**Background**

A regional education authority is equipping school workshops by tender with an enclosed desktop CNC milling machine. Pupils will cut plastics, laminate, wood, wax and soft metals with a teacher in the room. The machines stand on ordinary benches, below wall shelves, and are moved between rooms. The maker is a small machining and sheet-metal firm.

**Goals**

- Work area 300 x 180 mm with 60 mm of vertical travel; 3 kg on the table.
- Spindle of 300 W at 12,000 rpm; 20 N of cutting force when roughing.
- Feeds of 2,000 mm/min across and fore-and-aft, 800 mm/min vertically.
- Finished features within 0.1 mm, at about 5 N of cutting force.
- Jobs from an SD card, a USB lead or a wireless device.
- The guard opens by hand and stays open. The cutter stands still within 0.5 s of its opening.
- Chips come out without tools and stay away from the electronics.
- The electronics and the motors can be changed without dismantling the guides.

**Constraints**

- 200 machines a year.
- At most 650 mm wide, 650 mm deep (without plugs) and 600 mm high. With the guard open, it must clear a shelf 950 mm above the bench.
- At most 36 kg, as two people carry it.
- 220 V, 650 W, with an IEC 60320 C14 inlet.
- A key-released emergency stop to IEC 60947-5-1.
- The schools' clamps fit 8 mm T-slots to DIN 650, and their cutters have 3.175 mm shanks.
- Factory cost of no more than €2,400.
- No single tool may cost more than €6,000, and two fitters assemble the machine by hand.

The designer's answer:

**What the work asks of the machine**

The cutter pushes with 20 N. The worst case is fore and aft, with the cutter at its lowest and the head in mid-span. The other cases are a slide driven into its stop, two people lifting the machine by its sides, and a guard that is opened many times a day.

**Which part moves**

| Layout | At the brief's limits | Verdict |
|---|---|---|
| Fixed column, table moves both ways | A 300 mm table with 300 mm of travel sweeps 600 of the 650 mm width; 25 mm a side is left for covers and clearance | Too tight, and two slides are stacked under the work |
| Moving gantry, fixed table | Uprights, guides, X motor and head move: over 8 kg. One central screw would let an off-centre cut twist the gantry, so it needs two | A fourth motor and screw, against the cost aim |
| Fixed gantry, moving table | The 240 mm table sweeps 240 + 186 = 426 mm of depth | Chosen |

Two 12 mm uprights stand 410 mm apart. The 94 mm carriage leaves 316 mm of X travel between stops. Y has 186 mm and Z 74 mm, so 300 x 180 x 60 mm remains after homing. The uprights' rear edges butt on the rear cross plate, which squares X to Y.

**Stiffness at the cutter**

The lowest cutter tip is 164 mm below the middle of the X guides, which are 88 mm apart. The lower shaft takes 20/2 + 20 x 164/88 = 47 N. A 16 mm shaft on free supports bends by 47 x 410³/(48 x 206,000 x 3,217) = 0.10 mm. With the upper shaft's opposite bend, the tip moves 0.32 mm; with fully clamped ends it would be 0.08 mm. The real ends, seated 5 mm deep and screwed, lie between. Shafts of 12 mm would bend 3.2 times as much. At 5 N this comes to 0.02 to 0.08 mm, so a job is roughed first and then finished lightly.

**One drive, three times**

Servos would correct lost steps, but cost more. All axes use the same NEMA 23 stepper, a 10 mm trapezoidal screw and a bronze anti-backlash nut. At 0.39 N m, X and Y give 2π x 0.39 x 0.35/0.004 = 210 N at their peak. Half of that is taken as rated.

| Axis | Needed | Rated / peak | Screw |
|---|---|---|---|
| X | 20 cutting + 4 acceleration + 5 cable chain + 10 friction = 39 N | 105 / 210 N | 4 mm lead, 500 rpm |
| Y | 20 + 8 + 10 = 38 N | 105 / 210 N | 4 mm lead, 500 rpm |
| Z | 20 + 15 weight + 7 = 42 N | 150 / 300 N | 2 mm lead, 400 rpm, self-locking |

Acceleration is taken as 1 m/s² and friction is an allowance. Two angular contact bearings at each motor end carry the thrust; their preload lasts to 310 N. Z's 300 N at its stop comes close to this on an assumed efficiency, so its stall thrust has to be measured. The far bearing floats. A full step is 0.02 mm on X and Y.

The Z slide's bushes are only 39 mm apart. At X's rated thrust a lower one takes 105 x 147/39/2 = 198 N sideways and 105 x 58/68/2 = 45 N from the twist, 203 N together, against a rating of 372 N. If the cutter runs into a clamp at X's peak, it is 406 N; bushes of this size usually bear 549 N at rest, which the supplier must confirm.

The spindle is a bought 52 mm brushless unit giving 0.24 N m x 1,257 rad/s = 300 W. A 20 N cut at a 1.6 mm radius needs only 0.03 N m.

**A guard that opens the front and both sides**

A front door would leave the table reachable from one side only, and would swing over the bench. Instead the pane, corner pillars and side windows lift as one hood about the roof. At 60 degrees its front edge stands about 680 mm above the bench, and its highest point about 860 mm.

Two 50 N gas springs act 41 mm from the hinge when shut (4.1 N m) and 148 mm when open (14.8 N m). Weight therefore keeps the hood shut, and the springs hold it open against two stays. A steel bow links the springs to the hinges, so that their thrust passes through no glued joint.

**Covers without large moulds**

Injection moulds for covers half a metre long would cost far more than €6,000 each. Folded metal would need welded and dressed corner facets. Vacuum-formed ABS needs only simple forms, with 1 degree of draft, rounded creases and routed edges. Folded aluminium behind it carries the loads.

| Pieces | Material | Process |
|---|---|---|
| Hood frames, rear panels, base sides, fascia | ABS; rear panels ABS V0 | vacuum-formed, routed |
| Hood pane; side windows | 4 mm PET; 3 mm PC | hot-bent; routed |
| Back shell, inner wall, pan, drawer, grip and fascia brackets | aluminium 5052-H32 | laser-cut, bent |
| Uprights, cross plates, saddle, head | aluminium 6061-T6 | milled |
| Rails, gantry beams, table | aluminium 6063-T6 profile | sawn, faced |
| Guide shafts | hardened steel | faced, tapped |
| Hood bow | mild steel, 5 mm | laser-cut |
| Feet | PA6-GF30 | injection-moulded |
| Drawer rails | acetal | sawn, drilled |

The feet, 800 a year, are the only injection-moulded pieces made for this machine. Their two-plate mould is small.

**Chips below, electronics behind**

A drawer 421 mm wide lies under the whole work space and pulls right out. An inner wall closes off the rear bay, and a fan blows filtered air into it, so that air leaks outward through any gap.

**Stopping**

The hood switch brakes the spindle, while the axes hold their place. The stop button and a drawer switch also cut the motors, until a reset. The hood has no lock; safety rests on the brake. Should it fail, a pupil can reach a coasting cutter, so the hood needs a lock that opens only at standstill, with a release that starts the brake; how it senses standstill, and opens without power, has to be worked out.

**Cables**

The head's two cables run in a drag chain above the X guides. It needs 158 mm for half the travel, 22 mm because its fixed end lies off the middle, and 88 mm for the bend: 268 of its 300 mm. The 28 mm bend is 5.1 diameters of the thicker cable, so both must be chain cable rated for five. The front leads lie in open notches, with their plugs on.

**Bought parts**

Motors, screws, bushes, bearings, spindle, power supplies, safety relay, switches, gas springs, chain and aerial are bought.

**Assembly and service**

1. The head is built on the bench and slid onto the X shafts in the right side frame.
2. The inner wall with its beams follows, then the left side frame.
3. The complete Y axis comes in from below, then pan and feet.
4. Covers, electronics, hood and drawer close the machine.

The electronics plate comes out through a rear hatch. The Y motor has its own openings, and the X screw leaves through the left upright with the gantry standing.

**Check against the brief**

| Target | Verdict |
|---|---|
| 300 x 180 x 60 mm | Met: 316 x 186 x 74 mm between stops; Y homes about 3 mm before its stop, which leaves 183 mm |
| 3 kg, 20 N | Met by calculation: thrust as above, and with 3 kg on the table's corner and a 20 N cut, a Y bush carries under 100 N against its rating of 774 N |
| Feeds | To be tested: at 500 rpm the motor must keep 39/210 = 19 % of its low-speed torque |
| 300 W, 12,000 rpm | Met by the bought unit |
| 0.1 mm finish | To be tested: at 5 N the X guides let the tip move by 0.02 to 0.08 mm, and in roughing by up to 0.32 mm. With 3 kg on its middle the table sinks in mid-travel by up to 18.5 x 115² x 614/(6 x 206,000 x 3,217) = 0.038 mm on its 16 mm shafts; on 12 mm shafts it would sink by 0.12 mm, more than the target allows. Off the table's middle a load bends the shafts more, so the test needs 3 kg on a corner too |
| SD, USB, wireless | Met for card (24 mm wide, in a 28 mm slot) and USB (type B socket); wireless to be tested for its range. Aluminium surrounds most of the electronics, so the aerial stands outside it, on the bay cover |
| Guard stays open | To be tested: 14.8 N m holds 4.7 kg up to 320 mm from the hinge. By hand it lifts at its front edge with less than its weight of 46 N. Hinges, springs and glued joints also need a trial of repeated opening |
| Cutter still in 0.5 s | To be tested; estimate 0.3 s |
| Chips | Met for emptying. Not yet met for the electronics: the junction board on the head stands open in the work space. It needs a closed cover, whose clearance to the right upright has to be worked out. The card board behind the fascia lies open to the drawer and needs a shield. The bushes have only wiper lips against fine dust |
| Service access | Met: the 390 x 214 mm plate passes the 394 x 218 mm hatch opening, and the 59 x 56 mm Y motor its 66 x 60 mm port; the X motor sits outside its upright, the Z motor on top of the head |
| 650 x 650 x 600 mm | Met: 576 x 602 x 518 mm over screws, stop button, aerial and hinges |
| 950 mm when open | Met: about 860 mm |
| 36 kg | To be weighed: the pieces add up to about 33 kg. Carrying is met: half of 36 kg bends a grip bracket with 177 x 41 x 6/(80 x 3²) = 60 N/mm², and it yields at about 160 |
| 220 V, 650 W | To be measured: (48 V x 9.8 A + 95 W)/0.88 = about 640 W at the spindle's peak. The driver's 10 A limit would allow 653 W, so it must be set to 9.8 A |
| Inlet, stop, T-slots, shanks | Met for the inlet (C14, 10 A for about 3 A), T-slots (8.1 mm, 14.5 mm at the foot) and shanks (3.175 mm collet). The stop has its key release and two opening contacts, but its conformity to IEC 60947-5-1 isn't shown; the order must call for it |
| 200 a year, two fitters | Bench-built groups serve this; assembly time to be tested |
| €2,400 | Not costed; formed covers, one kind of drive and open-loop steppers serve it |
| €6,000 a tool | Not costed; cover forms and one small mould serve it |

Without encoders, a stalled axis loses its place until it homes again.

The hood lock, the junction board's cover and the card board's shield are not yet in the model that follows. Its release waits for all three, and for a trial of the lock with the brake switched off.

design.py (build123d, millimetres) builds the pieces and their assembly, and ends with product, the parts list, where each made piece names the folder of its shop programs. Its other words: bodies: what moves as one, the first standing still; joins: how the copies of a body hold; joints: a tree, each at 0 in the pose drawn; holds_by: the pair that keeps a setting, or hand, or load; stops: copies that meet at the end of a range; loops: pins that close a linkage; couples: gears, screws, belts and cables; followers: pushed along until they touch; cables: drawn only; order: each copy with the way it comes from, and how far; show: about six seconds of the product at work; comes_out: pulls right out; carries: the load of its use; yearly: how many are made in a year; spec: the ratings, loads, sizes and flows of such a product; drives: what moves each axis; tools: tool points with their payload; unit: two parts of one bought reducer or screw. Part 1 of 5:

FILE: design.py
"""Enclosed desktop three-axis milling machine: fixed gantry, moving table, lifting hood and chip drawer."""
from functools import cache
from math import asin, atan2, cos, degrees, pi, radians, sin, tan

from build123d import *


# ---------------------------------------------------------------- covers
SIDE_X, CROWN_X, BAND_X, LAP_X = 286, 236, 215, 231  # side face, start of the bevels, edge of the grey bands, edge of what laps under them
END_Y, SIDE_END_Y = 275, 238  # front and back; ends of the side face
ROOF_Z, SIDE_TOP_Z = 515, 484
KNEE_Z, SIDE_KNEE_Z = 484, 466
BELLY_Z, SIDE_BELLY_Z = 12, 43
LOW_KNEE_Z, SIDE_LOW_KNEE_Z = 46, 64
DECK_Z, HOOD_Z, DECK_X = 122, 125, 218
SLOPE, CHIN_SLOPE, CHIN_Z = 20, 30, 141  # brow and belly; the hood's tucked-in lower edge
LEDGE_SLOPE, LEDGE_Z = 25, 112  # the fascia's upper bevel, which leaves room for fingers under the hood
FASCIA_Y, COVER_GAP = -181, 1
WALL, EDGE_R, KNEE_R = 3, 6, 20
BASE_THINNING, FASCIA_THINNING = 0.25, 0.15  # of the faces that are drawn deepest
FORM_PLAY = 0.2  # between a cover's untooled face and the metal that it is screwed to
DRAFT = 1  # on the walls that stand along the pull
SEAM_Y, SEAM_LEAN, SEAM_GAP = 139, 15, 4  # places on the seam count down it from the roof, and forward from it
WINDOW_Y, WINDOW_Z, WINDOW_KNEE_Z, WINDOW_TOP_Z, WINDOW_R, WINDOW_GAP = -234, 128, 455, 472, 4.5, 0.5
PANE_T, STRIP_LAP, STRIP_FLANGE = 4, 15, 20
FINGER_Z, FINGER_DEEP = 137, 22  # the step in the pane's lower edge, by which the hood is lifted
BOND_LINE, TAPE_SIZE, TAPE_PAD = 1, (280, 12), (22, 25)  # the foam tape between aluminium and plastic
STOP_X, STOP_Z, STOP_DISH_D, STOP_DISH_DEEP = 146, 95, 52, 7
CARD_X, CARD_Z, DIMPLE_R, DIMPLE_DEEP = -153, 92, 12, 3.5
STOP_HOLE, STOP_KEY, STOP_KEY_AT = 22.3, 3.2, 11.35  # panel hole and its notch, to IEC 60947-5-1
CARD_SLOT = (28, 4)  # for an SD card, 24 x 2.1
FOOT_X, FOOT_YS, FOOT_W, FOOT_L, FOOT_SIDE, PAD_T = 240, (-134, 121), 52, 88, 60, 2
NOTCH = (48, 35, 15)  # round a foot: half its length, its crest, its radius
FOOT_PITCH, FOOT_TOP_R, PAD_HOLE = 32, 4, 11
BLOCK_SIZE, BLOCK_HOLE, BLOCK_PILOT, GLUE_LINE = (24, 20, 15), 15, 3.3, 0.15  # screw blocks cemented into the covers

# ---------------------------------------------------------------- sheet metal
SHEET, BEND_R = 1.5, 1.5
BEND = SHEET + BEND_R
DRAWER_X, DRAWER_TOP_Z = 210.5, 63
MOUTH_X, MOUTH_Z, MOUTH_R = DRAWER_X + SHEET, DRAWER_TOP_Z + COVER_GAP, 2.5
DRAWER_Z, DRAWER_END_Y, PAN_X, PAN_Y = 15, 251, 211.5, 178
HEEL_Y, TAIL_SLOPE, CORNER_GAP = 142, 15, 0.5  # the drawer's tail rises over the rear belly, and leads it onto the pan
FLARE_ZS, FLARE_L, FLARE_ANGLE = (22, 70), 14, 20  # at the pan's mouth
PAN_WINDOW, PAN_WINDOW_PITCH = (182, 320), 204  # the drawer slides on the three strips beside them
KEEPER_SIZE, KEEPER_SPAN, KEEPER_MITRE = (6, 14), (-200, 248), 60  # the rails over the drawer's rim
KEEPER_SCREW_YS, KEEPER_SCREW_Z, KEEPER_HOLE = (-170, -50, 60, 170), 68, 4
CATCH_SIZE, CATCH_EAR, CATCH_PITCH, CATCH_SCREW_AT, STRIKE_SIZE = (32, 13, 13), 3, 24, 7, (30, 1.2, 11)
PULL_SIZE, PULL_AT, PULL_DEEP, PULL_R = (90, 26), 58, 18, 4  # finger cup in the drawer's belly
WALL_X, WALL_Y, WALL_STEP_Z, WALL_CHEEK = 204.5, 161, 235, 36
WALL_LOW_Y, WALL_LAP = 249.5, 8
CHEEK_Z, CHEEK_SCREW = 412, (130, 420)  # the cheeks take the pull on the hinges to the uprights
JAMB_BACK, JAMB_X, JAMB_LIP, JAMB_SPAN, LIP_FROM = -4, 281.5, 21, (10, 402), 200
JAMB_STEP = (207, 185)  # above here the jamb covers the upright's edge
JAMB_SCREW_X, JAMB_SCREWS = 229, (140, 178, 216, 254, 292, 330, 349)
BAR_SIZE, BAR_SPAN, BAR_SCREWS, JAMB_BLOCKS = (20, 8), (95, 395), (273, 375), (56, 315)
FASCIA_SHEET, FASCIA_TOE = 3, 46
SHELF_T, SHELF_Y, SHELF_TABS, SHELF_SCREW_XS = 2, -215, ((-210, -116), (-94, 94), (116, 210)), (-135, -55, 55, 135)
DECK_SCREW_XS, DECK_SCREW_Y = range(-200, 201, 80), -205
GRIP_T, GRIP_L, GRIP_PITCH, GRIP_XS, GRIP_SCREW_X = 3, 80, 60, (242, 278), 266
SILL_X, SILL_H, SILL_SPAN = 279, 25, (-178, 20)
ROOF_SCREW_XS, BELLY_SCREW_XS, BELLY_SCREW_Y = (-115, 115), (-150, 0, 150), 170
PANEL_SCREW_X, PANEL_SCREW_ZS, BASE_SCREW_Z = 224, (180, 440), 88
HATCH_AT, HATCH_SIZE, HATCH_LAP = (0, 345), (426, 250), 16
MOTOR_PORT, MOTOR_COVER, MOTOR_COVER_PITCH = (96, 70), (124, 80), 110  # the Y motor's way out through the back shell
WALL_PORT, WALL_LID, WALL_LID_PITCH = (66, 60), (94, 66), 80  # and through the inner wall
FAN_AT, FAN_PITCH, VENTS_AT = (91, 404), 71.5, (-55, 330)
INLET_AT, INLET_PITCH, USB_AT, USB_PITCH, RESET_AT, RESET_D = (-160, 320), 40, (165, 430), 28, (165, 385), 16
AERIAL_AT, AERIAL_D, AERIAL_L, AERIAL_FOOT = (12, 415), 8, 30, 10  # outside the aluminium, straight behind a free spot of the motion board
EARTH_AT, EARTH_LAND = dict(cover=(-50, 420), shell=(-212, 380), wall=(-170, 301), upright=(178, 335)), (12, 0.3)
GLAND_AT, GLAND_D = (40, 480), 32  # its hole passes the plugs of the head's cables
GROMMET_Z, GROMMET_D = 102.5, 20  # its hole passes the plugs of the Y motor and switch

# ---------------------------------------------------------------- hood fittings
HINGE_XS, HINGE_HOLES, HINGE_REACH = (165, -165), (-22, 0, 22), 11.5
HINGE_BAR = (400, 15, 6)
BOW_T, BOW_TOP, BOW_LEG, BOW_SCREWS = 5, (15, 31), (268, 280), (169, 188)
LINK_SIZE, LINK_BACK_Y, LINK_PITCH, LINK_SCREW_AT = (60, 12), 133, 22, 24
BRACKET_AT, BRACKET_SIZE, BRACKET_PITCH, BRACKET_EDGE = (157, 30), (78, 28, 15), 24, 7
BRACKET_BACK = BRACKET_AT[1] - BRACKET_EDGE
UPPER_PIN, LOWER_PIN = (145, 30), (376, 12)
SPRING_FOOT_SCREWS, SPRING_FOOT_T = (-24, -11), 10
SPRING_L, SPRING_TUBE, PIN_SHOULDER, PIN_SPACER = 365, 196, 16, 9.5
HOOD_OPEN, STAY_R, STAY_W, STAY_T, STAY_SCREWS = 60, 125, 12, 3, ((128, 43), (141, 43))
STOP_BLOCK, STOP_BLOCK_SCREWS = (27, 50), (110, 148)
STAY_TAIL = -HOOD_OPEN - degrees(asin((3.5 + BAR_SIZE[1] - JAMB_BACK) / STAY_R))  # the head of an M4 screw there meets the stop block

# ---------------------------------------------------------------- frame
PLATE, UPRIGHT_X, UPRIGHT_TOP_Z = 12, 205, 428
UPRIGHT_SCREW_YS = (50, 112, 174)
CELL, SLOT_LIP = 20, 1.8  # 20 x 40 profile with slots of 6
RAIL_Z, FRONT_Y, REAR_Y, FRONT_X = 98, -165, 193, 276
BEAM_ZS, WALL_SCREW_XS = (265, 405), (-165, -55, 55, 165)
RAIL_X, BEAM_Y = UPRIGHT_X + PLATE + CELL / 2, WALL_Y + CELL / 2
PORTS = (-CELL / 2, CELL / 2)
PANEL_SLOT_ZS = (BEAM_ZS[0] + PORTS[0], BEAM_ZS[1] + PORTS[1])
FOOT_TOP_Z = RAIL_Z - CELL - SHEET
FOOT_SCREWS = [(k * RAIL_X, y + j * FOOT_PITCH / 2) for k in (1, -1) for y in FOOT_YS for j in (1, -1)]
GRIP_SCREWS = [(k * RAIL_X, j * GRIP_PITCH / 2) for k in (1, -1) for j in (1, -1)]
BAY_SCREWS = [(x, z) for z in PANEL_SLOT_ZS for x in (-188, 188)]
DUCT_X, DUCT_Z, DUCT_W = 246, 88, 16  # open notches in the front cross plate, into which the cables are laid
FASCIA_SCREW_X, FASCIA_SCREW_Z, FASCIA_SCREW_PITCH = 186, 92, 14
FASCIA_SCREWS = [(k * FASCIA_SCREW_X, FASCIA_SCREW_Z + j * FASCIA_SCREW_PITCH / 2) for k in (1, -1) for j in (1, -1)]

# ---------------------------------------------------------------- the drive that all three axes share, along the screw from its shoulder
SCREW_D, LEAD_XY, LEAD_Z = 10, 4, 2
MOTOR_SIDE, MOTOR_L, MOTOR_FLANGE, SPACER_H, SPACER_SLOT = 56.4, 41, 5, 47, 17
MOTOR_PITCH, MOTOR_PILOT, MOTOR_SEAT, MOTOR_SHAFT = 47.14, 38.1, 38.2, 6.35  # NEMA 23
BEARING_BORE, BEARING_D, BEARING_W, BEARING_SHOULDER = 8, 22, 7, 19  # 708 and 608
PAIR_W, LOCK_NUT_H = 2 * BEARING_W, 6.5  # two 708 back to back take the thrust; the lock nut sets their 110 N of preload, which lasts to 310 N
BEARING_NIP, WAVE_HEIGHT = 0.2, 1.2  # the pair stands proud for its retainer; a wave washer keeps the far 608 quiet
SHIM_BORE, SHIM_PLAY, SHIM_T = 16, 0.2, 0.2  # DIN 988, behind the pair; picked from 0.2 to 0.7 to suit the pair's width
JOURNAL_PRESS = 0.008  # m5, for the far bearing
MOTOR_FACE = SPACER_H + BEARING_W - BEARING_NIP
RETAINER_T, RETAINER_PITCH, CAP_SEAT = 2, 24, (44, 13)
HOUSING_SIDE, HOUSING_L, HOUSING_WINDOW, SPIGOT_D, SPIGOT_L, SPIGOT_PLAY = 36, MOTOR_FACE - PLATE, (14, 20, 4.5), 26, 2, 0.04
COUPLING_AT, COUPLING_L, SET_SCREWS, FLAT = 22, 25, (27, 39.5), 0.5
NUT_D, NUT_FLANGE, NUT_L, NUT_HOLES = 16, 5, 30, (22, 12)
HOLDER_L, HOLDER_H, HOLDER_SCREW_AT, HOLDER_PITCH = 24, 19, 16, 25
SHAFT_SEAT, SHAFT_THREAD, LEAD_IN = 5, 11, 0.5
BUSH_16 = dict(shaft=16, height=19, width=50, length=44, top=38.5, wing=32.5, bush=28, holes=(36, 34))

# ---------------------------------------------------------------- Y axis
TABLE_SIZE, TABLE_Y, TABLE_Z, TABLE_SLOTS, SLOT_PITCH, SLOT_FLOOR = (360, 240, 20), 16, 132, 8, 30, 5
TABLE_SINK = (8, 2.4)  # the screws' heads lie below the slots' floors
TABLE_SCREWS = [(x, y) for x in (-68, 68) for y in (-75, -15, 45)]
SADDLE_SIZE, SADDLE_Y, Y_SHAFT_X, Y_SWITCH_X, Y_SWITCH_Z = (260, 172), 2, 105, 123, 105  # the switch faces the solid part of a bush's end
BOARD_SIZE, BOARD_AT, FENCE_AT, FENCE_L, FENCE_W = (196, 150, 3), (5, 24), (-78, 84), 80, 17
SADDLE_Z = TABLE_Z - PLATE
Y_SHAFT_Z, Y_SCREW_Z = SADDLE_Z - BUSH_16["height"], SADDLE_Z - HOLDER_H
Y_BUSHES = [(x, k * (SADDLE_SIZE[1] - BUSH_16["length"]) / 2) for x in (-Y_SHAFT_X, Y_SHAFT_X) for k in (-1, 1)]

# ---------------------------------------------------------------- X axis and head
X_AXIS_Y, X_AXIS_Z, X_SHAFT_PITCH = 128, 317, 88
X_SWITCH_AT, X_NUT_AT = (120, 343), -12
HEAD_X, HEAD_Y, HEAD_W, HEAD_D, HEAD_T, HEAD_R = -18, 86, 94, 56, 10, 2
HEAD_LOW_Z, HEAD_HIGH_Z = 246, 389
Z_SHAFT_D, Z_SHAFT_X = 10, 34
Z_SHAFT_SINK, DOWEL_D, DOWEL_L, DOWEL_X = (10, 2.8), 4, 16, 19
EDGE_SCREW_X, Z_SWITCH_AT = 33, (-40, 9)
PLUNGER_D, PLUNGER_L, PLUNGER_STROKE = 3, 10, 3  # of the Z limit switch
SLIDE_SIZE, SLIDE_Z = (92, 24, 69), 279
NUT_NOTCH, CRADLE_GROOVE, CRADLE_SCREWS, Z_BUSH = (38, 9), 1.5, (36, 22), (19, 29)
SPINDLE_Y, SPINDLE_D, SPINDLE_Z, SPINDLE_L, SPINDLE_CAP = 28, 52, 244, 119, 27
NOSE_L, COLLET_NUT_L, TOOL_Z, CUTTER_D = 23, 12, 186, 3.175
CLAMP_Z, CLAMP_H, CLAMP_W, CLAMP_BODY, CLAMP_FACE, CLAMP_EAR, CLAMP_GAP, CLAMP_SCREWS = 301, 38, 85, 62, 29, 7, 1, (74, 26)
CARRIAGE_Y = X_AXIS_Y - BUSH_16["height"]
EDGE_SCREW_Y = CARRIAGE_Y - HEAD_T / 2 - HEAD_Y
X_BUSHES = [(k * (HEAD_W - BUSH_16["length"]) / 2, j * X_SHAFT_PITCH / 2) for k in (-1, 1) for j in (-1, 1)]
CRADLE_BACK = HEAD_Y - SLIDE_SIZE[1] / 2 + CRADLE_GROOVE - SPINDLE_Y

# ---------------------------------------------------------------- electrics
PCB_T = 1.6
PLUG_3_81 = dict(pitch=3.81, rim=1.4, header=(7.25, 9.2), plug=(11.1, 9.3))  # rim: what the header is wider than its ways; then thickness and length
PLUG_5_08 = dict(pitch=5.08, rim=2, header=(8.6, 12), plug=(15, 10))
PLUG_XH = dict(pitch=2.5, rim=2.4, header=(5.75, 7), plug=(4.1, 2.8))
PLUGS = {"Terminal": dict(ways=7, **PLUG_3_81), "Power terminal": dict(ways=7, **PLUG_5_08),  # only plugs that carry like circuits fit each other's headers
         "Card plug": dict(ways=8, **PLUG_XH), "Light plug": dict(ways=6, **PLUG_XH), "USB plug": dict(ways=5, **PLUG_XH), "Command plug": dict(ways=4, **PLUG_XH),
         "Head terminal": dict(ways=7, lying=True, **PLUG_3_81), "Spindle terminal": dict(ways=3, lying=True, **PLUG_5_08)}
JUNCTION_SIZE, JUNCTION_UP, JUNCTION_HOLES, JUNCTION_LIFT = (56, 56), 28.5, [(-16, -5.5), (-16, 13), (16, -5.5)], 3
JUNCTION_TERMINALS, HEADER_GAP = {"Head terminal": (9, 13), "Spindle terminal": (2, -18.5)}, 2.4  # each a pair, back to back
MOTION_SIZE, MOTION_AT, MOTION_LIFT = (180, 96), FAN_AT, 8
MOTION_HOLES = [(x, y) for x in (-85, 0, 85) for y in (-43, 43)]
MOTION_TERMINALS = [("Terminal", -61, -41), ("Terminal", -24, -41), ("Card plug", 22, -41), ("Power terminal", 59, -41),
                    ("Light plug", -61, 41), ("USB plug", -24, 41), ("Command plug", 22, 41), ("Terminal", 59, 41)]
STEPPER_DRIVERS = [(x - 6, 24 if y > 0 else -24) for kind, x, y in MOTION_TERMINALS if kind == "Terminal"]
CARD_SIZE, CARD_HOLES, CARD_TERMINAL = (66, 56), [(-25, -17.5), (25, -17.5)], (0, 20)
BAY_SIZE, BAY_WINDOW, BAY_LIFT, BAY_HOLE, BAY_STUD = (390, 214), (68, 72), 5, 6, 14.5  # passes through the hatch and hangs on four studs
BAY_Y = WALL_Y + CELL + BAY_LIFT + SHEET
SUPPLY_48 = dict(size=(232, 81, 31), holes=(180, 60), at=(-79, 306))
SUPPLY_24 = dict(size=(194, 55, 26), holes=(150, 36), at=(-98, 379))
DRIVER = dict(size=(80, 56, 28), pitch=88, at=(165, 304), turn=90)
RELAY = dict(size=(70, 66, 50), pitch=80, at=(88, 310))
EARTH_BAR, EARTH_WAYS, EARTH_PITCH = dict(size=(72, 9, 9), pitch=82, at=(-100, 436)), 10, 7

CLIP_T, CLIP_REACH, WALL_CLIP_AT = 1.2, 8, (96, 436)  # band; from the bundle's edge to the screw
BUNDLE, SMALL_BUNDLE, MAINS_BUNDLE, COVER_CLIP_Z, PLATE_CLIP_AT = 10, 5, 6, 400, (-174, 428)
SADDLE_CLIP_XS, SADDLE_CLIP_Y, SADDLE_CLIP_ROOM = (-170, -95, -20), 230, (10, 5)
SUPPLY_END, SUPPLY_PITCH, SUPPLY_WAYS, SUPPLY_THREAD = (8.5, 14), 9.5, {1: 3, -1: 4}, 3  # three mains terminals at one end, four outputs at the other
MOTOR_OUTLET, SPINDLE_OUTLET = (31, 0, -34), (30, 0, 84)
SWITCH_L, STOP_DEEP, USB_DEEP, FAN_SIDE, FAN_T, LIGHT_SIZE = 22, 47, 22, 80, 25, (200, 10, 3)
INLET_TABS, INLET_DEEP, LUG_T, LUG_END = [(7, 18), (-7, 10), (0, -16)], 32, 0.8, (16, 0, 2)
INLET_BODY, BOOT_STRETCH, RESET_DEEP, FILTER_T, LOCK_WASHER = (27, 47), 1.4, 33, 10, (4.3, 8, 0.8)
GUARD_AT, GUARD_SIZE, GUARD_HOLES = (256, -226), (30, 26, 13), [(-10, 9), (10, 9)]
MAGNET_ALONG, MAGNET_H, BUMPER_ALONG, BUMPER_H = 14, 7, 33, 3
MAGNET_D, DRAWER_SWITCH_Y, DRAWER_MAGNET_Z = 18, -72, 52

# ---------------------------------------------------------------- drag chain to the head
CHAIN_R, CHAIN_PITCH, CHAIN_LINKS, CHAIN_ROOM = 28, 20, 15, (15, 10)
CHAIN_SIZE, CHAIN_BAR, CHAIN_PIN, TIE_SIZE, TIE_HEAD = (21, 15), 9, (6.6, 0.8), (2.5, 1), (4.7, 5, 3.6)
CHAIN_END, CHAIN_END_LIFT, CHAIN_PLAY, CHAIN_HOLES = (20, 24, 2.5), 4.5, 0.2, [(10, -4), (10, 4)]  # an end bracket's sole and holes, from its pin
CHAIN_X, CHAIN_HEAD_X, CHAIN_Y, CHAIN_LANE = 36, HEAD_X + 14, 134, 2.75  # the pins of the fixed and the moving end; the chain's middle, and each cable from it
TRAY_Y, TRAY_Z, TRAY_TOP_Z, TRAY_SPAN, TRAY_NOTCH = 119, 392, 424, (-175, 65), (86, 22)
CARRIER_SPAN, CARRIER_ZS, CARRIER_SET_BACK, CARRIER_SCREWS = (9, 29), (411, 442), 5, [(16, 418), (16, 432)]
CHAIN_Z = TRAY_Z + CHAIN_SIZE[1] / 2 + CHAIN_R
CHAIN_BEND_X = (CHAIN_X + CHAIN_HEAD_X + pi * CHAIN_R - CHAIN_LINKS * CHAIN_PITCH) / 2
CARRIER_Z = CHAIN_Z + CHAIN_R + CHAIN_SIZE[1] / 2 + CHAIN_END_LIFT

FIT = 0.02
PITCH = {3: 0.5, 4: 0.7, 5: 0.8, 8: 1}
CLEAR = {3: 3.4, 4: 4.5, 5: 5.5}
COUNTERBORE = {4: (8, 4.5), 5: (9.5, 5.5)}
WASHER = {3: (3.2, 7, 0.5), 5: (5.3, 10, 1)}  # ISO 7089
CLINCH = {3: (4.2, 6.3, 1.5), 4: (5.4, 7.9, 2)}  # hole, body, height
RIGHT, LEFT, BACK, FRONT, UP, DOWN = (1, 0, 0), (-1, 0, 0), (0, 1, 0), (0, -1, 0), (0, 0, 1), (0, 0, -1)
SIDES = (1, -1)
ABOVE, BELOW = (Align.CENTER, Align.CENTER, Align.MIN), (Align.CENTER, Align.CENTER, Align.MAX)
SEAM_DOWN = Vector(0, -sin(radians(SEAM_LEAN)), -cos(radians(SEAM_LEAN)))
SEAM_OUT = Vector(0, -cos(radians(SEAM_LEAN)), sin(radians(SEAM_LEAN)))
INNER_X, INNER_Y, INNER_Z = SIDE_X - WALL, END_Y - WALL, ROOF_Z - WALL
BASE_INNER_X, FASCIA_INNER_Y = INNER_X + BASE_THINNING, -INNER_Y - FASCIA_THINNING
PIN_X, BRACKET_X = INNER_X - BRACKET_SIZE[2], INNER_X - BRACKET_SIZE[2] / 2


# ================================================================ places and features
def at(point, z_dir, x_dir=None):
    """A place on a face, with z pointing out of it."""
    return Plane(origin=point, x_dir=x_dir, z_dir=z_dir).location


def from_behind(spot, y):
    """A place that faces the rear, with y upward."""
    return at((spot[0], y, spot[1]), BACK, LEFT)


def lifted(places, height):
    return [p * Pos(0, 0, height) for p in places]


def behind(places, depth):
    """The same places on the far face of a wall."""
    return [p * Pos(0, 0, -depth) * Rot(180, 0, 0) for p in places]


def on_seam(x, down, out):
    return Vector(x, SEAM_Y, ROOF_Z) + SEAM_DOWN * down + SEAM_OUT * out


def seam_y(z, out):
    return SEAM_Y - (ROOF_Z - z) * tan(radians(SEAM_LEAN)) - out / cos(radians(SEAM_LEAN))


def on_bay_plate(unit):
    return from_behind(unit["at"], BAY_Y) * Rot(0, 0, unit.get("turn", 0))


def pair(place, pitch):
    return [place * Pos(k * pitch / 2, 0) for k in SIDES]


def corners(place, across, along=None):
    """The four places of a rectangular pattern."""
    return [place * Pos(i * across / 2, k * (along or across) / 2) for i in (-1, 1) for k in (-1, 1)]


def drill(places, d, depth):
    with Locations(*places):
        Cylinder(d / 2, depth, align=BELOW, mode=Mode.SUBTRACT)


def tap_blind(places, d, depth):
    """A thread, with its tap drill three pitches deeper."""
    drill(places, d, depth)
    drill(places, d - PITCH[d], depth + 3 * PITCH[d])


def counterbore(places, d, depth):
    drill(places, CLEAR[d], depth)
    drill(places, *COUNTERBORE[d])


def seat(places, d, depth):
    """A fitting bore with its lead-in."""
    drill(places, d, depth)
    with Locations(*places):
        Cone(d / 2, d / 2 + LEAD_IN, LEAD_IN, align=BELOW, mode=Mode.SUBTRACT)


def rounded(points):
    """A sketch through (u, v) or (u, v, corner radius)."""
    with BuildSketch(mode=Mode.PRIVATE) as outline:
        with BuildLine():
            Polyline(*[p[:2] for p in points], close=True)
        make_face()
        for u, v, radius in (p for p in points if len(p) == 3):
            fillet(outline.vertices().sort_by_distance((u, v, 0))[0], radius)
    return outline.sketch


def bent(points, thickness=SHEET):
    """The section of a sheet that lies to the left of a line; a third number is a bend's inner radius."""
    line = [Vector(*p[:2]) for p in points]
    ways = [(b - a).normalized() for a, b in zip(line, line[1:])]
    near, far = [], []
    for point, spot, before, after in zip(points, line, ways[:1] + ways, ways + ways[-1:]):
        other = spot + Vector(-before.Y - after.Y, before.X + after.X) * (thickness / (1 + before.dot(after)))
        inner, turn = point[2] if len(point) == 3 else BEND_R, before.cross(after).Z
        near.append((spot.X, spot.Y, inner + thickness * (turn > 0))[:3 if turn else 2])
        far.append((other.X, other.Y, inner + thickness * (turn < 0))[:3 if turn else 2])
    return rounded(near + far[::-1])


def flange(start, end, outward, rising, leg, angle=90, thickness=SHEET):
    """A bend of one thickness' radius and its straight leg, on an edge of a sheet's outer face."""
    corner = 2 * thickness * tan(radians(angle / 2))
    tip = (corner + (corner + leg) * cos(radians(angle)), (corner + leg) * sin(radians(angle)))
    plane = Plane(origin=start, x_dir=outward, z_dir=Vector(outward).cross(Vector(rising)))
    run = Vector(end) - Vector(start)
    extrude(plane * bent([(-thickness, 0), (corner, 0, thickness), tip], thickness), amount=run.length, dir=run.normalized())


def other_hand(piece):
    with BuildPart() as left:
        mirror(piece, about=Plane.YZ)
    return left.part


# ================================================================ skin
def leaning(angle, toward, upward):
    """The (y, z) normal of a face that slopes by this angle from the level."""
    return toward * sin(radians(angle)), upward * cos(radians(angle))


def band(crown, normal, x=LAP_X):
    return Plane(origin=(x, *crown), z_dir=(tan(radians(DRAFT)), *normal))


def bevel(crown, side, normal, hand=1):
    drop = (Vector(*crown) - Vector(*side)).dot(Vector(*normal))
    return Plane(origin=(hand * CROWN_X, *crown), z_dir=(hand * drop / (SIDE_X - CROWN_X), *normal))


def faceted(knee, facets):
    """What lies one edge radius inside all these planes; the two of the knee meet in a wide round."""
    with BuildPart(mode=Mode.PRIVATE) as core:
        Box(3 * SIDE_X, 3 * END_Y, 3 * ROOF_Z)
        for plane in [*knee, *facets]:
            split(bisect_by=plane.offset(-EDGE_R), keep=Keep.BOTTOM)
        fillet([e for e in core.edges() if all(abs(p.to_local_coords(e.center()).Z + EDGE_R) < 0.001 for p in knee)], KNEE_R - EDGE_R)
    return core.part


def skin(*cores):
    """The outer and the inner body of a cover, with all creases rounded."""
    bodies = []
    for radius in (EDGE_R, EDGE_R - WALL):
        with BuildPart(mode=Mode.PRIVATE) as body:
            add(cores[0])
            for core in cores[1:]:
                add(core, mode=Mode.INTERSECT)
            offset(amount=radius)
        bodies.append(body.part)
    return bodies


SIDE_FACE = Plane.YZ.offset(SIDE_X)
PILLAR_FACE = bevel((-END_Y, 0), (-SIDE_END_Y, 0), (-1, 0))
ROOF_BEVEL = bevel((0, ROOF_Z), (0, SIDE_TOP_Z), (0, 1))
BELLY_ANGLE = atan2(SIDE_BELLY_Z - BELLY_Z, SIDE_X - CROWN_X)
FASCIA_TOP = Plane(origin=(0, FASCIA_Y, DECK_Z), x_dir=RIGHT, z_dir=(0, *leaning(DRAFT, -1, 1)))
TRIM = 20  # the moulds run this far past the covers' open ends


@cache
def upper_skin(end):
    """The right side above the base, in front of the seam (-1) or behind it (1)."""
    crown, side, normals = (end * END_Y, KNEE_Z), (end * SIDE_END_Y, SIDE_KNEE_Z), [(end, 0), leaning(SLOPE, end, 1)]
    open_ends = [band((0, HOOD_Z - TRIM), (0, -1)), band((SEAM_Y - end * TRIM, ROOF_Z), (end * SEAM_OUT.Y, end * SEAM_OUT.Z))]
    bands = faceted([band(crown, n) for n in normals], [band((0, ROOF_Z), (0, 1)), band((-END_Y, CHIN_Z), leaning(90 - CHIN_SLOPE, -1, -1)), *open_ends])
    bevels = faceted([bevel(crown, side, n) for n in normals], [ROOF_BEVEL, SIDE_FACE])
    return skin(bands, bevels)


@cache
def base_skin():
    crown, side, normals = (END_Y, LOW_KNEE_Z), (SIDE_END_Y, SIDE_LOW_KNEE_Z), [(1, 0), leaning(SLOPE, 1, -1)]
    bands = faceted([band(crown, n) for n in normals],
                    [band((0, BELLY_Z), (0, -1)), band((0, DECK_Z), (0, 1), SIDE_X), band((FASCIA_Y - TRIM, 0), (-1, 0))])
    bevels = faceted([bevel(crown, side, n) for n in normals], [bevel((0, BELLY_Z), (0, SIDE_BELLY_Z), (0, -1)), SIDE_FACE])
    return skin(bands, bevels)


def dished(body, inset):
    """The fascia's body with the stop button's dish and the card slot's dimple."""
    floor = STOP_DISH_DEEP + inset
    with BuildPart(mode=Mode.PRIVATE) as fascia:
        add(body)
        dish = rounded([(0, -floor), (STOP_DISH_D / 2 + 5 + 2 * inset, -floor), (STOP_DISH_D / 2 - 5 + inset / 2, floor, WALL + inset), (0, floor)])
        revolve(Pos(STOP_X, -END_Y, STOP_Z) * dish, Axis((STOP_X, 0, STOP_Z), BACK), mode=Mode.SUBTRACT)
        rim = fascia.faces().filter_by(GeomType.CONE).edges().filter_by(GeomType.LINE, reverse=True)
        fillet(rim.filter_by(lambda edge: edge.bounding_box().min.Y < 5 - END_Y), 2 if inset else 2.5)
        with Locations(at((CARD_X, DIMPLE_DEEP - DIMPLE_R - END_Y, CARD_Z), UP, FRONT)):
            Sphere(DIMPLE_R + inset, mode=Mode.SUBTRACT)
    return fascia.part


@cache
def fascia_skin():
    crown, side, normals = (-END_Y, LOW_KNEE_Z), (-SIDE_END_Y, SIDE_LOW_KNEE_Z), [(-1, 0), leaning(SLOPE, -1, -1)]
    cheeks = [Plane(origin=(k * SIDE_X, FASCIA_Y, 0), z_dir=(k, -tan(radians(DRAFT)), 0)) for k in SIDES]
    ledge = Plane(origin=(0, -END_Y, LEDGE_Z), z_dir=(0, *leaning(LEDGE_SLOPE, -1, 1)))
    front = faceted([Plane(origin=(0, *crown), z_dir=(0, *n)) for n in normals],
                    [FASCIA_TOP, ledge, *cheeks, Plane(origin=(0, FASCIA_Y + TRIM, 0), z_dir=BACK)])
    outer, inner = skin(front, *(faceted([bevel(crown, side, n, k) for n in normals], []) for k in SIDES))
    return dished(outer, 0), dished(inner, WALL)


def on_fascia(x, y):
    return FASCIA_TOP.location * Pos(x, y - FASCIA_Y)


def belly_z(x):
    """What backs a base side's lower bevel lies at this height."""
    return BELLY_Z + (x - BASE_THINNING - CROWN_X) * tan(BELLY_ANGLE) + (WALL + FORM_PLAY) / cos(BELLY_ANGLE)


DECK_HOLES = [on_fascia(x, DECK_SCREW_Y) for x in DECK_SCREW_XS]
GRIP_HOLES = [at((GRIP_SCREW_X, k * GRIP_PITCH / 2, belly_z(GRIP_SCREW_X)), (sin(BELLY_ANGLE), 0, -cos(BELLY_ANGLE))) for k in SIDES]
BEVEL_HOLES = lifted(GRIP_HOLES, WALL + FORM_PLAY - BASE_THINNING * sin(BELLY_ANGLE))


def window_outline(inset, bottom, out, radius):
    """The side window in (y, z), drawn in by inset along its front, brow and top."""
    y, top = WINDOW_Y + inset, WINDOW_TOP_Z - inset
    knee = WINDOW_KNEE_Z - inset * tan(radians(45 - SLOPE / 2))
    return [(y, bottom), (seam_y(bottom, out), bottom), (seam_y(top, out), top), (y + (top - knee) / tan(radians(SLOPE)), top, radius), (y, knee, radius)]


def window_opening():
    return rounded(window_outline(0, HOOD_Z - TRIM, -TRIM, WINDOW_R))


def foot_notch(y, inset=0):
    """Where a foot passes through the belly, in (y, z)."""
    half, crest, radius = (size - inset for size in NOTCH)
    return [(y + half, 0), (y + half, crest, radius), (y - half, crest, radius), (y - half, 0)]


# ================================================================ covers and glazing
@cache
def make_hood_frame_right():
    outer, inner = upper_skin(-1)
    with BuildPart() as frame:
        add(outer)
        add(inner, mode=Mode.SUBTRACT)
        split(bisect_by=Plane.YZ.offset(BAND_X))
        split(bisect_by=Plane.XY.offset(HOOD_Z))
        split(bisect_by=Plane(origin=on_seam(0, 0, SEAM_GAP / 2), z_dir=SEAM_OUT))
        extrude(SIDE_FACE * window_opening(), amount=2 * WALL, both=True, mode=Mode.SUBTRACT)
    return frame.part


def make_hood_frame_left():
    return other_hand(make_hood_frame_right())


@cache
def make_rear_panel_right():
    outer, inner = upper_skin(1)
    with BuildPart() as panel:
        add(outer)
        add(inner, mode=Mode.SUBTRACT)
        split(bisect_by=Plane.YZ.offset(BAND_X))
        split(bisect_by=Plane.XY.offset(HOOD_Z))
        split(bisect_by=Plane(origin=on_seam(0, 0, -SEAM_GAP / 2), z_dir=-SEAM_OUT))
        drill([from_behind((PANEL_SCREW_X, z), END_Y + 1) for z in PANEL_SCREW_ZS], CLEAR[4], 2 * WALL)
    return panel.part


def make_rear_panel_left():
    return other_hand(make_rear_panel_right())


@cache
def make_base_side_right():
    outer, inner = base_skin()
    with BuildPart() as cover:
        add(outer)
        add(Pos(BASE_THINNING, 0) * inner, mode=Mode.SUBTRACT)
        split(bisect_by=Plane.YZ.offset(DECK_X))
        split(bisect_by=Plane(origin=(0, FASCIA_Y + COVER_GAP, 0), z_dir=BACK))
        for y in FOOT_YS:
            extrude(SIDE_FACE * rounded(foot_notch(y)), amount=SIDE_X - BAND_X, dir=LEFT, mode=Mode.SUBTRACT)
        drill([from_behind((PANEL_SCREW_X, BASE_SCREW_Z), END_Y + 1)], CLEAR[4], 2 * WALL)
        drill(BEVEL_HOLES, CLEAR[4], WALL)
    return cover.part


def make_base_side_left():
    return other_hand(make_base_side_right())


def make_fascia():
    outer, inner = fascia_skin()
    with BuildPart() as fascia:
        add(outer)
        add(Pos(0, -FASCIA_THINNING) * inner, mode=Mode.SUBTRACT)
        split(bisect_by=Plane(origin=(0, FASCIA_Y, 0), z_dir=FRONT))
        with BuildSketch(Plane.XZ.offset(END_Y)):
            RectangleRounded(2 * MOUTH_X, 2 * MOUTH_Z, MOUTH_R)
            with Locations((STOP_X, STOP_Z)):
                Circle(STOP_HOLE / 2)
                with Locations((0, STOP_KEY_AT)):
                    Circle(STOP_KEY / 2)
            with Locations((CARD_X, CARD_Z)):
                SlotOverall(*CARD_SLOT)
        extrude(amount=-END_Y, mode=Mode.SUBTRACT)
        drill([on_fascia(*GUARD_AT) * Pos(*p) for p in GUARD_HOLES], CLEAR[3], WALL)
        with Locations(*DECK_HOLES):
            Cylinder(CLEAR[3] / 2, WALL, align=BELOW, mode=Mode.SUBTRACT)
            countersunk_head(Mode.SUBTRACT)
    return fascia.part


def make_hood_pane():
    knee = KNEE_Z - WALL * tan(radians(45 - SLOPE / 2))
    radius = KNEE_R - WALL - PANE_T
    with BuildPart() as pane:
        section = bent([(SEAM_Y - SEAM_GAP / 2, INNER_Z), (-INNER_Y + (INNER_Z - knee) / tan(radians(SLOPE)), INNER_Z, radius),
                        (-INNER_Y, knee, radius), (-INNER_Y, FINGER_Z, PANE_T), (FINGER_DEEP - INNER_Y, FINGER_Z, PANE_T), (FINGER_DEEP - INNER_Y, HOOD_Z)], PANE_T)
        extrude(Plane.YZ * section, amount=LAP_X, both=True)
        drill([Pos(x + u, SEAM_Y - HINGE_REACH, INNER_Z) for x in HINGE_XS for u in HINGE_HOLES], CLEAR[4], PANE_T)
    return pane.part


def make_side_window():
    with BuildPart() as window:
        extrude(Plane.YZ * rounded(window_outline(WINDOW_GAP, WINDOW_Z, SEAM_GAP / 2, WINDOW_R - WINDOW_GAP)), amount=WALL / 2, both=True)
        drill([at(on_seam(WALL / 2, BRACKET_AT[0] + k * BRACKET_PITCH, BRACKET_AT[1]), RIGHT) for k in (-1, 0, 1)], CLEAR[4], WALL)
    return window.part


def crease(facet):
    """The angle between a facet and the side face, and how far inside their crease a strip's bend starts."""
    angle = facet.z_dir.get_angle(Vector(RIGHT))
    return angle, (WALL + BOND_LINE + BEND) * tan(radians(angle / 2))


STRIP_X, STRIP_Y, STRIP_Z = INNER_X - BOND_LINE, crease(PILLAR_FACE)[1] - SIDE_END_Y, SIDE_TOP_Z - crease(ROOF_BEVEL)[1]
STRIP_FOOT_Z, STRIP_KNEE_Z = WINDOW_Z + 2 * STRIP_LAP, SIDE_KNEE_Z - 2 * WALL
STRIP_BROW_Y, STRIP_END_Y = STRIP_Y + (STRIP_Z - STRIP_KNEE_Z) / tan(radians(SLOPE)), seam_y(STRIP_Z, SEAM_GAP)


@cache
def make_window_strip_right():
    """Backs the joint between window and frame; its flanges are taped to the pillar and the roof bevel."""
    x, y, z = STRIP_X, STRIP_Y, STRIP_Z
    with BuildPart() as strip:
        inside = window_outline(STRIP_LAP, STRIP_FOOT_Z, SEAM_GAP, 4)
        outline = rounded([(y, STRIP_FOOT_Z), inside[0], *inside[:1:-1], (STRIP_END_Y, z), (STRIP_BROW_Y, z), (y, STRIP_KNEE_Z)])
        extrude(Plane.YZ.offset(x) * outline, amount=SHEET, dir=LEFT)
        flange((x, y, STRIP_FOOT_Z), (x, y, STRIP_KNEE_Z - STRIP_LAP), FRONT, LEFT, STRIP_FLANGE, crease(PILLAR_FACE)[0])
        flange((x, STRIP_BROW_Y, z), (x, STRIP_END_Y - 1, z), UP, LEFT, STRIP_FLANGE, crease(ROOF_BEVEL)[0])
    return strip.part


def make_window_strip_left():
    return other_hand(make_window_strip_right())


def make_cover_block():
    with BuildPart() as block:
        Box(*BLOCK_SIZE, align=(Align.MIN, Align.CENTER, Align.CENTER))
        drill([Pos(BLOCK_HOLE, 0, BLOCK_SIZE[2] / 2)], BLOCK_PILOT, BLOCK_SIZE[2])
    return block.part


def foot_outline(inset):
    with BuildSketch(mode=Mode.PRIVATE) as outline:
        half = [(FOOT_W / 2, -FOOT_SIDE / 2), (FOOT_W / 2, FOOT_SIDE / 2), (0, FOOT_L / 2)]
        add(rounded([(k * x, k * y, EDGE_R) for k in SIDES for x, y in half]))
        if inset:
            offset(amount=-inset)
    return outline.sketch


def foot_body(inset):
    with BuildPart(mode=Mode.PRIVATE) as body:
        extrude(foot_outline(inset), amount=FOOT_TOP_Z - PAD_T - inset, dir=UP, taper=DRAFT)
        fillet(body.edges().group_by(Axis.Z)[-1], FOOT_TOP_R - inset)
    return body.part


def foot_holes(z):
    return [Pos(RAIL_X - FOOT_X, k * FOOT_PITCH / 2, z) for k in SIDES]


def make_foot():
    with BuildPart() as foot:
        add(foot_body(0))
        add(foot_body(WALL), mode=Mode.SUBTRACT)
        drill(foot_holes(FOOT_TOP_Z - PAD_T), CLEAR[5], WALL)
    return foot.part


def make_foot_pad():
    with BuildPart() as pad:
        extrude(foot_outline(0), amount=PAD_T, dir=UP)
        drill(foot_holes(PAD_T), PAD_HOLE, PAD_T)  # for the foot's screws and their key
    return pad.part


# ================================================================ sheet metal
ROOF_HOLES = [Pos(x, SEAM_Y + HINGE_REACH, INNER_Z) for x in (*ROOF_SCREW_XS, *(x + u for x in HINGE_XS for u in HINGE_HOLES))]
BELLY_HOLES = [Pos(x, BELLY_SCREW_Y, DRAWER_Z + SHEET) for x in BELLY_SCREW_XS]
PANEL_HOLES = [from_behind((k * PANEL_SCREW_X, z), INNER_Y) for k in SIDES for z in (BASE_SCREW_Z, *PANEL_SCREW_ZS)]
HATCH_SCREWS = [Pos(i * (HATCH_SIZE[0] - HATCH_LAP) / 2, k * (HATCH_SIZE[1] - HATCH_LAP) / 2) for i in (-1, 0, 1) for k in SIDES]
HATCH, MOTOR_HATCH = (from_behind(spot, INNER_Y) for spot in (HATCH_AT, (0, Y_SCREW_Z)))
WALL_HATCH, GROMMET = (from_behind(spot, WALL_LOW_Y) for spot in ((0, Y_SCREW_Z), (Y_SWITCH_X, GROMMET_Z)))
CHEEK_HOLES = [at((k * (UPRIGHT_X - SHEET), *CHEEK_SCREW), (-k, 0, 0)) for k in SIDES]
INLET, USB, RESET, FILTER, AERIAL = (from_behind(spot, INNER_Y + SHEET) for spot in (INLET_AT, USB_AT, RESET_AT, FAN_AT, AERIAL_AT))
COVER_HOLES = [*(HATCH * p for p in HATCH_SCREWS), *pair(MOTOR_HATCH, MOTOR_COVER_PITCH)]
LID_HOLES, INLET_HOLES, USB_HOLES = pair(WALL_HATCH, WALL_LID_PITCH), pair(INLET, INLET_PITCH), pair(USB, USB_PITCH)
UNIT_HOLES = [hole for unit in (DRIVER, RELAY, EARTH_BAR) for hole in pair(on_bay_plate(unit), unit["pitch"])]
MAINS_CLIPS = [at((INLET_AT[0], INNER_Y, COVER_CLIP_Z), FRONT, RIGHT), at((PLATE_CLIP_AT[0], BAY_Y, PLATE_CLIP_AT[1]), BACK, UP)]
MAINS_CLIP_HOLES = [place * Pos(MAINS_BUNDLE / 2 + CLIP_REACH, 0) for place in MAINS_CLIPS]
TOE_Y = -END_Y + (LOW_KNEE_Z - DRAWER_Z) / tan(radians(SLOPE))
PULL = at((0, TOE_Y, DRAWER_Z), (0, *leaning(SLOPE, -1, -1)), RIGHT) * Pos(0, PULL_AT)
CATCH = at((0, DRAWER_END_Y + STRIKE_SIZE[1], DRAWER_TOP_Z), DOWN, LEFT)
CATCH_HOLES = pair(CATCH * Pos(0, CATCH_SCREW_AT), CATCH_PITCH)
KEEPER_HOLES = [at((k * PAN_X, y, KEEPER_SCREW_Z), (-k, 0, 0)) for k in SIDES for y in KEEPER_SCREW_YS]
DRAWER_SWITCH = at((PAN_X + SHEET, DRAWER_SWITCH_Y, KEEPER_SCREW_Z - GUARD_HOLES[0][1]), LEFT, FRONT)
DRAWER_SWITCH_HOLES = [DRAWER_SWITCH * Pos(*p, SHEET) for p in GUARD_HOLES]
DRAWER_MAGNET = at((DRAWER_X - SHEET, DRAWER_SWITCH_Y, DRAWER_MAGNET_Z), LEFT)
SHELF_SCREWS = [(x, FASCIA_SCREW_Z + FASCIA_SCREW_PITCH / 2) for x in SHELF_SCREW_XS]
SHELF_HOLES = [from_behind(spot, FRONT_Y - PLATE) for spot in SHELF_SCREWS]
WALL_CLIP = at((WALL_CLIP_AT[0], WALL_Y - SHEET, WALL_CLIP_AT[1]), FRONT, RIGHT)
WALL_CLIP_HOLE = WALL_CLIP * Pos(BUNDLE / 2 + CLIP_REACH, 0)
FIXED_END, MOVING_END = Pos(CHAIN_X, CHAIN_Y, TRAY_Z), at((CHAIN_HEAD_X, CHAIN_Y, CARRIER_Z), DOWN, RIGHT)
TRAY_HOLES, CARRIER_HOLES = ([end * Pos(*hole) for hole in CHAIN_HOLES] for end in (FIXED_END, MOVING_END))


def make_back_shell():
    """Roof, back and rear belly in one sheet"""
    shift = WALL * tan(radians(45 - SLOPE / 2))
    high, low, run, radius = KNEE_Z - shift - FORM_PLAY, LOW_KNEE_Z + shift, 1 / tan(radians(SLOPE)), KNEE_R - WALL - SHEET
    with BuildPart() as shell:
        section = bent([(BELLY_SCREW_Y - HATCH_LAP / 2, DRAWER_Z), (INNER_Y - (low - DRAWER_Z) * run, DRAWER_Z), (INNER_Y, low, radius),
                        (INNER_Y, high, radius), (INNER_Y - (INNER_Z - high) * run, INNER_Z), (SEAM_Y + SEAM_GAP / 2, INNER_Z)])
        extrude(Plane.YZ * section, amount=LAP_X, both=True)
        with Locations(*[Pos(k * (PAN_X - BEND + TRIM), PAN_Y + TRIM, DRAWER_Z) * Rot(SLOPE, 0, 0) for k in SIDES]):  # narrower in the pan
            Box(2 * TRIM, PAN_Y, DECK_Z, align=(Align.CENTER, Align.MAX, Align.CENTER), mode=Mode.SUBTRACT)
        with BuildSketch(*[Plane(from_behind((k * LAP_X, DECK_Z - EDGE_R / 2), INNER_Y)) for k in SIDES]):
            RectangleRounded(2 * (LAP_X - DECK_X + COVER_GAP), 2 * EDGE_R, 1)  # the decks of the base sides pass here
        with BuildSketch(Plane(HATCH)):
            RectangleRounded(HATCH_SIZE[0] - 2 * HATCH_LAP, HATCH_SIZE[1] - 2 * HATCH_LAP, 4)
        with BuildSketch(Plane(MOTOR_HATCH)):
            RectangleRounded(*MOTOR_PORT, 4)
        extrude(amount=-SHEET, mode=Mode.SUBTRACT)
        drill(ROOF_HOLES, CLEAR[4], SHEET)
        drill([*BELLY_HOLES, *PANEL_HOLES, *COVER_HOLES], CLINCH[4][0], SHEET)
        drill([from_behind(EARTH_AT["shell"], INNER_Y)], 4, SHEET)
    return shell.part

def make_bay_cover():
    """Service hatch with the fan's grille, the vents and the sockets"""
    clip = MAINS_CLIP_HOLES[0].position
    fan, vents, inlet, usb, reset, aerial, *studs = (Pos(HATCH_AT[0] - x, z - HATCH_AT[1]) for x, z in (FAN_AT, VENTS_AT, INLET_AT, USB_AT, RESET_AT, AERIAL_AT, EARTH_AT["cover"], (clip.X, clip.Z)))
    with BuildPart() as cover:
        with BuildSketch():
            RectangleRounded(*HATCH_SIZE, 8)
            for k in range(-4, 5):
                with Locations(fan * Pos(0, 7.5 * k)):
                    SlotOverall(round(2 * (37 ** 2 - (7.5 * k) ** 2) ** 0.5), 4, mode=Mode.SUBTRACT)
            with Locations(vents), GridLocations(70, 10, 2, 11):
                SlotOverall(60, 4, mode=Mode.SUBTRACT)
            with Locations(*HATCH_SCREWS, *corners(fan, FAN_PITCH)):
                Circle(CLEAR[4] / 2, mode=Mode.SUBTRACT)
            with Locations(inlet):
                RectangleRounded(27.5, 47.5, 2, mode=Mode.SUBTRACT)  # IEC 60320 C14 inlet with switch and fuse
                with GridLocations(INLET_PITCH, 0, 2, 1):
                    Circle(CLINCH[3][0] / 2, mode=Mode.SUBTRACT)
            with Locations(usb):
                RectangleRounded(13, 12, 1, mode=Mode.SUBTRACT)  # USB type B
                with GridLocations(USB_PITCH, 0, 2, 1):
                    Circle(CLEAR[3] / 2, mode=Mode.SUBTRACT)
            with Locations(reset):
                Circle(RESET_D / 2 + 0.1, mode=Mode.SUBTRACT)
            with Locations(aerial):
                Circle(AERIAL_D / 2 + 0.1, mode=Mode.SUBTRACT)
            with Locations(*studs):
                Circle(2, mode=Mode.SUBTRACT)
        extrude(amount=SHEET)
    return cover.part


def flat_lid(size, pitch):
    with BuildPart() as lid:
        with BuildSketch():
            RectangleRounded(*size, 8)
            with GridLocations(pitch, 0, 2, 1):
                Circle(CLEAR[4] / 2, mode=Mode.SUBTRACT)
        extrude(amount=SHEET)
    return lid.part


def make_motor_cover():
    """Closes the opening in the back shell through which the Y motor is changed"""
    return flat_lid(MOTOR_COVER, MOTOR_COVER_PITCH)


def make_wall_lid():
    """Closes the Y motor's opening in the inner wall"""
    return flat_lid(WALL_LID, WALL_LID_PITCH)


def make_inner_wall():
    """Parts the work space from the electronics bay. It steps back for the table, drains into the drawer, and its foot is the bay's floor."""
    top, face, foot = INNER_Z - SHEET, WALL_X - BEND, DRAWER_TOP_Z + SHEET
    with BuildPart() as wall:
        section = bent([(INNER_Y - SHEET - COVER_GAP / 2, foot), (WALL_LOW_Y, foot), (WALL_LOW_Y, WALL_STEP_Z), (WALL_Y, WALL_STEP_Z), (WALL_Y, top), (SEAM_Y + SEAM_GAP / 2, top)])
        extrude(Plane.YZ * section, amount=WALL_X, both=True)
        for k in SIDES:
            with Locations((k * (face + TRIM), WALL_LOW_Y - 2 * BEND, 0), (k * (face + TRIM), 0, CHEEK_Z - BEND)):
                Box(2 * TRIM, END_Y, ROOF_Z, align=(Align.CENTER, Align.MIN, Align.MIN), mode=Mode.SUBTRACT)
            flange((k * face, WALL_LOW_Y, foot + BEND), (k * face, WALL_LOW_Y, WALL_STEP_Z - BEND - COVER_GAP / 2), (k, 0, 0), FRONT, WALL_LOW_Y - REAR_Y + WALL_LAP - BEND)
            flange(*((k * (UPRIGHT_X - BEND), WALL_Y, z) for z in (CHEEK_Z, top - 4 * BEND)), (k, 0, 0), FRONT, WALL_CHEEK)
        with Locations((0, REAR_Y + PLATE + COVER_GAP / 2, RAIL_Z + CELL + COVER_GAP / 2)):  # the flanges fit round the rear cross plate
            Box(2 * SIDE_X, 2 * PLATE, DECK_Z, align=(Align.CENTER, Align.MAX, Align.MAX), mode=Mode.SUBTRACT)
        drill([from_behind((x, z), WALL_Y) for x in WALL_SCREW_XS for z in PANEL_SLOT_ZS], CLEAR[5], SHEET)
        drill([from_behind(GLAND_AT, WALL_Y)], GLAND_D + 0.2, SHEET)
        drill([from_behind(EARTH_AT["wall"], WALL_Y), *CHEEK_HOLES], CLEAR[4], SHEET)
        with BuildSketch(Plane(WALL_HATCH)):
            RectangleRounded(*WALL_PORT, 4)
        extrude(amount=-SHEET, mode=Mode.SUBTRACT)
        drill([*ROOF_HOLES, *LID_HOLES, WALL_CLIP_HOLE], CLINCH[4][0], 2 * SHEET)
        drill(CATCH_HOLES, CLINCH[3][0], SHEET)
        drill([GROMMET], GROMMET_D, SHEET)
    return wall.part


def make_chain_tray():
    """Carries the drag chain above the X guides; three of the wall's upper screws hold it to the beam"""
    (left, right), back, under, screw_xs = TRAY_SPAN, WALL_Y - SHEET, TRAY_Z - SHEET, WALL_SCREW_XS[:3]
    with BuildPart() as tray:
        extrude(Plane.YZ.offset(left) * bent([(TRAY_Y, under), (back, under), (back, TRAY_TOP_Z)]), amount=right - left, dir=RIGHT)
        with BuildSketch(*[Plane(from_behind(((a + b) / 2, TRAY_TOP_Z), back)) for a, b in zip(screw_xs, screw_xs[1:])]):
            RectangleRounded(TRAY_NOTCH[0], 2 * TRAY_NOTCH[1], 4)
        extrude(amount=-SHEET, mode=Mode.SUBTRACT)
        drill([from_behind((x, PANEL_SLOT_ZS[1]), back) for x in screw_xs], CLEAR[5], SHEET)
        drill(TRAY_HOLES, CLINCH[3][0], SHEET)
    return tray.part


def make_chain_carrier():
    """Holds the drag chain's moving end on the motor spacer. It leans clear of the Z motor, and keeps the Z switch's lead in the gap"""
    (left, right), (foot, knee), face = CARRIER_SPAN, CARRIER_ZS, HEAD_Y + HEAD_D / 2
    with BuildPart() as carrier:
        section = bent([(CHAIN_Y + CHAIN_SIZE[0] / 2, CARRIER_Z + SHEET), (face + CARRIER_SET_BACK, CARRIER_Z + SHEET), (face, knee), (face, foot)])
        extrude(Plane.YZ.offset(HEAD_X + left) * section, amount=right - left, dir=RIGHT)
        drill([from_behind((HEAD_X + x, z), face + SHEET) for x, z in CARRIER_SCREWS], CLEAR[4], SHEET)
        drill(CARRIER_HOLES, CLINCH[3][0], SHEET)
    return carrier.part
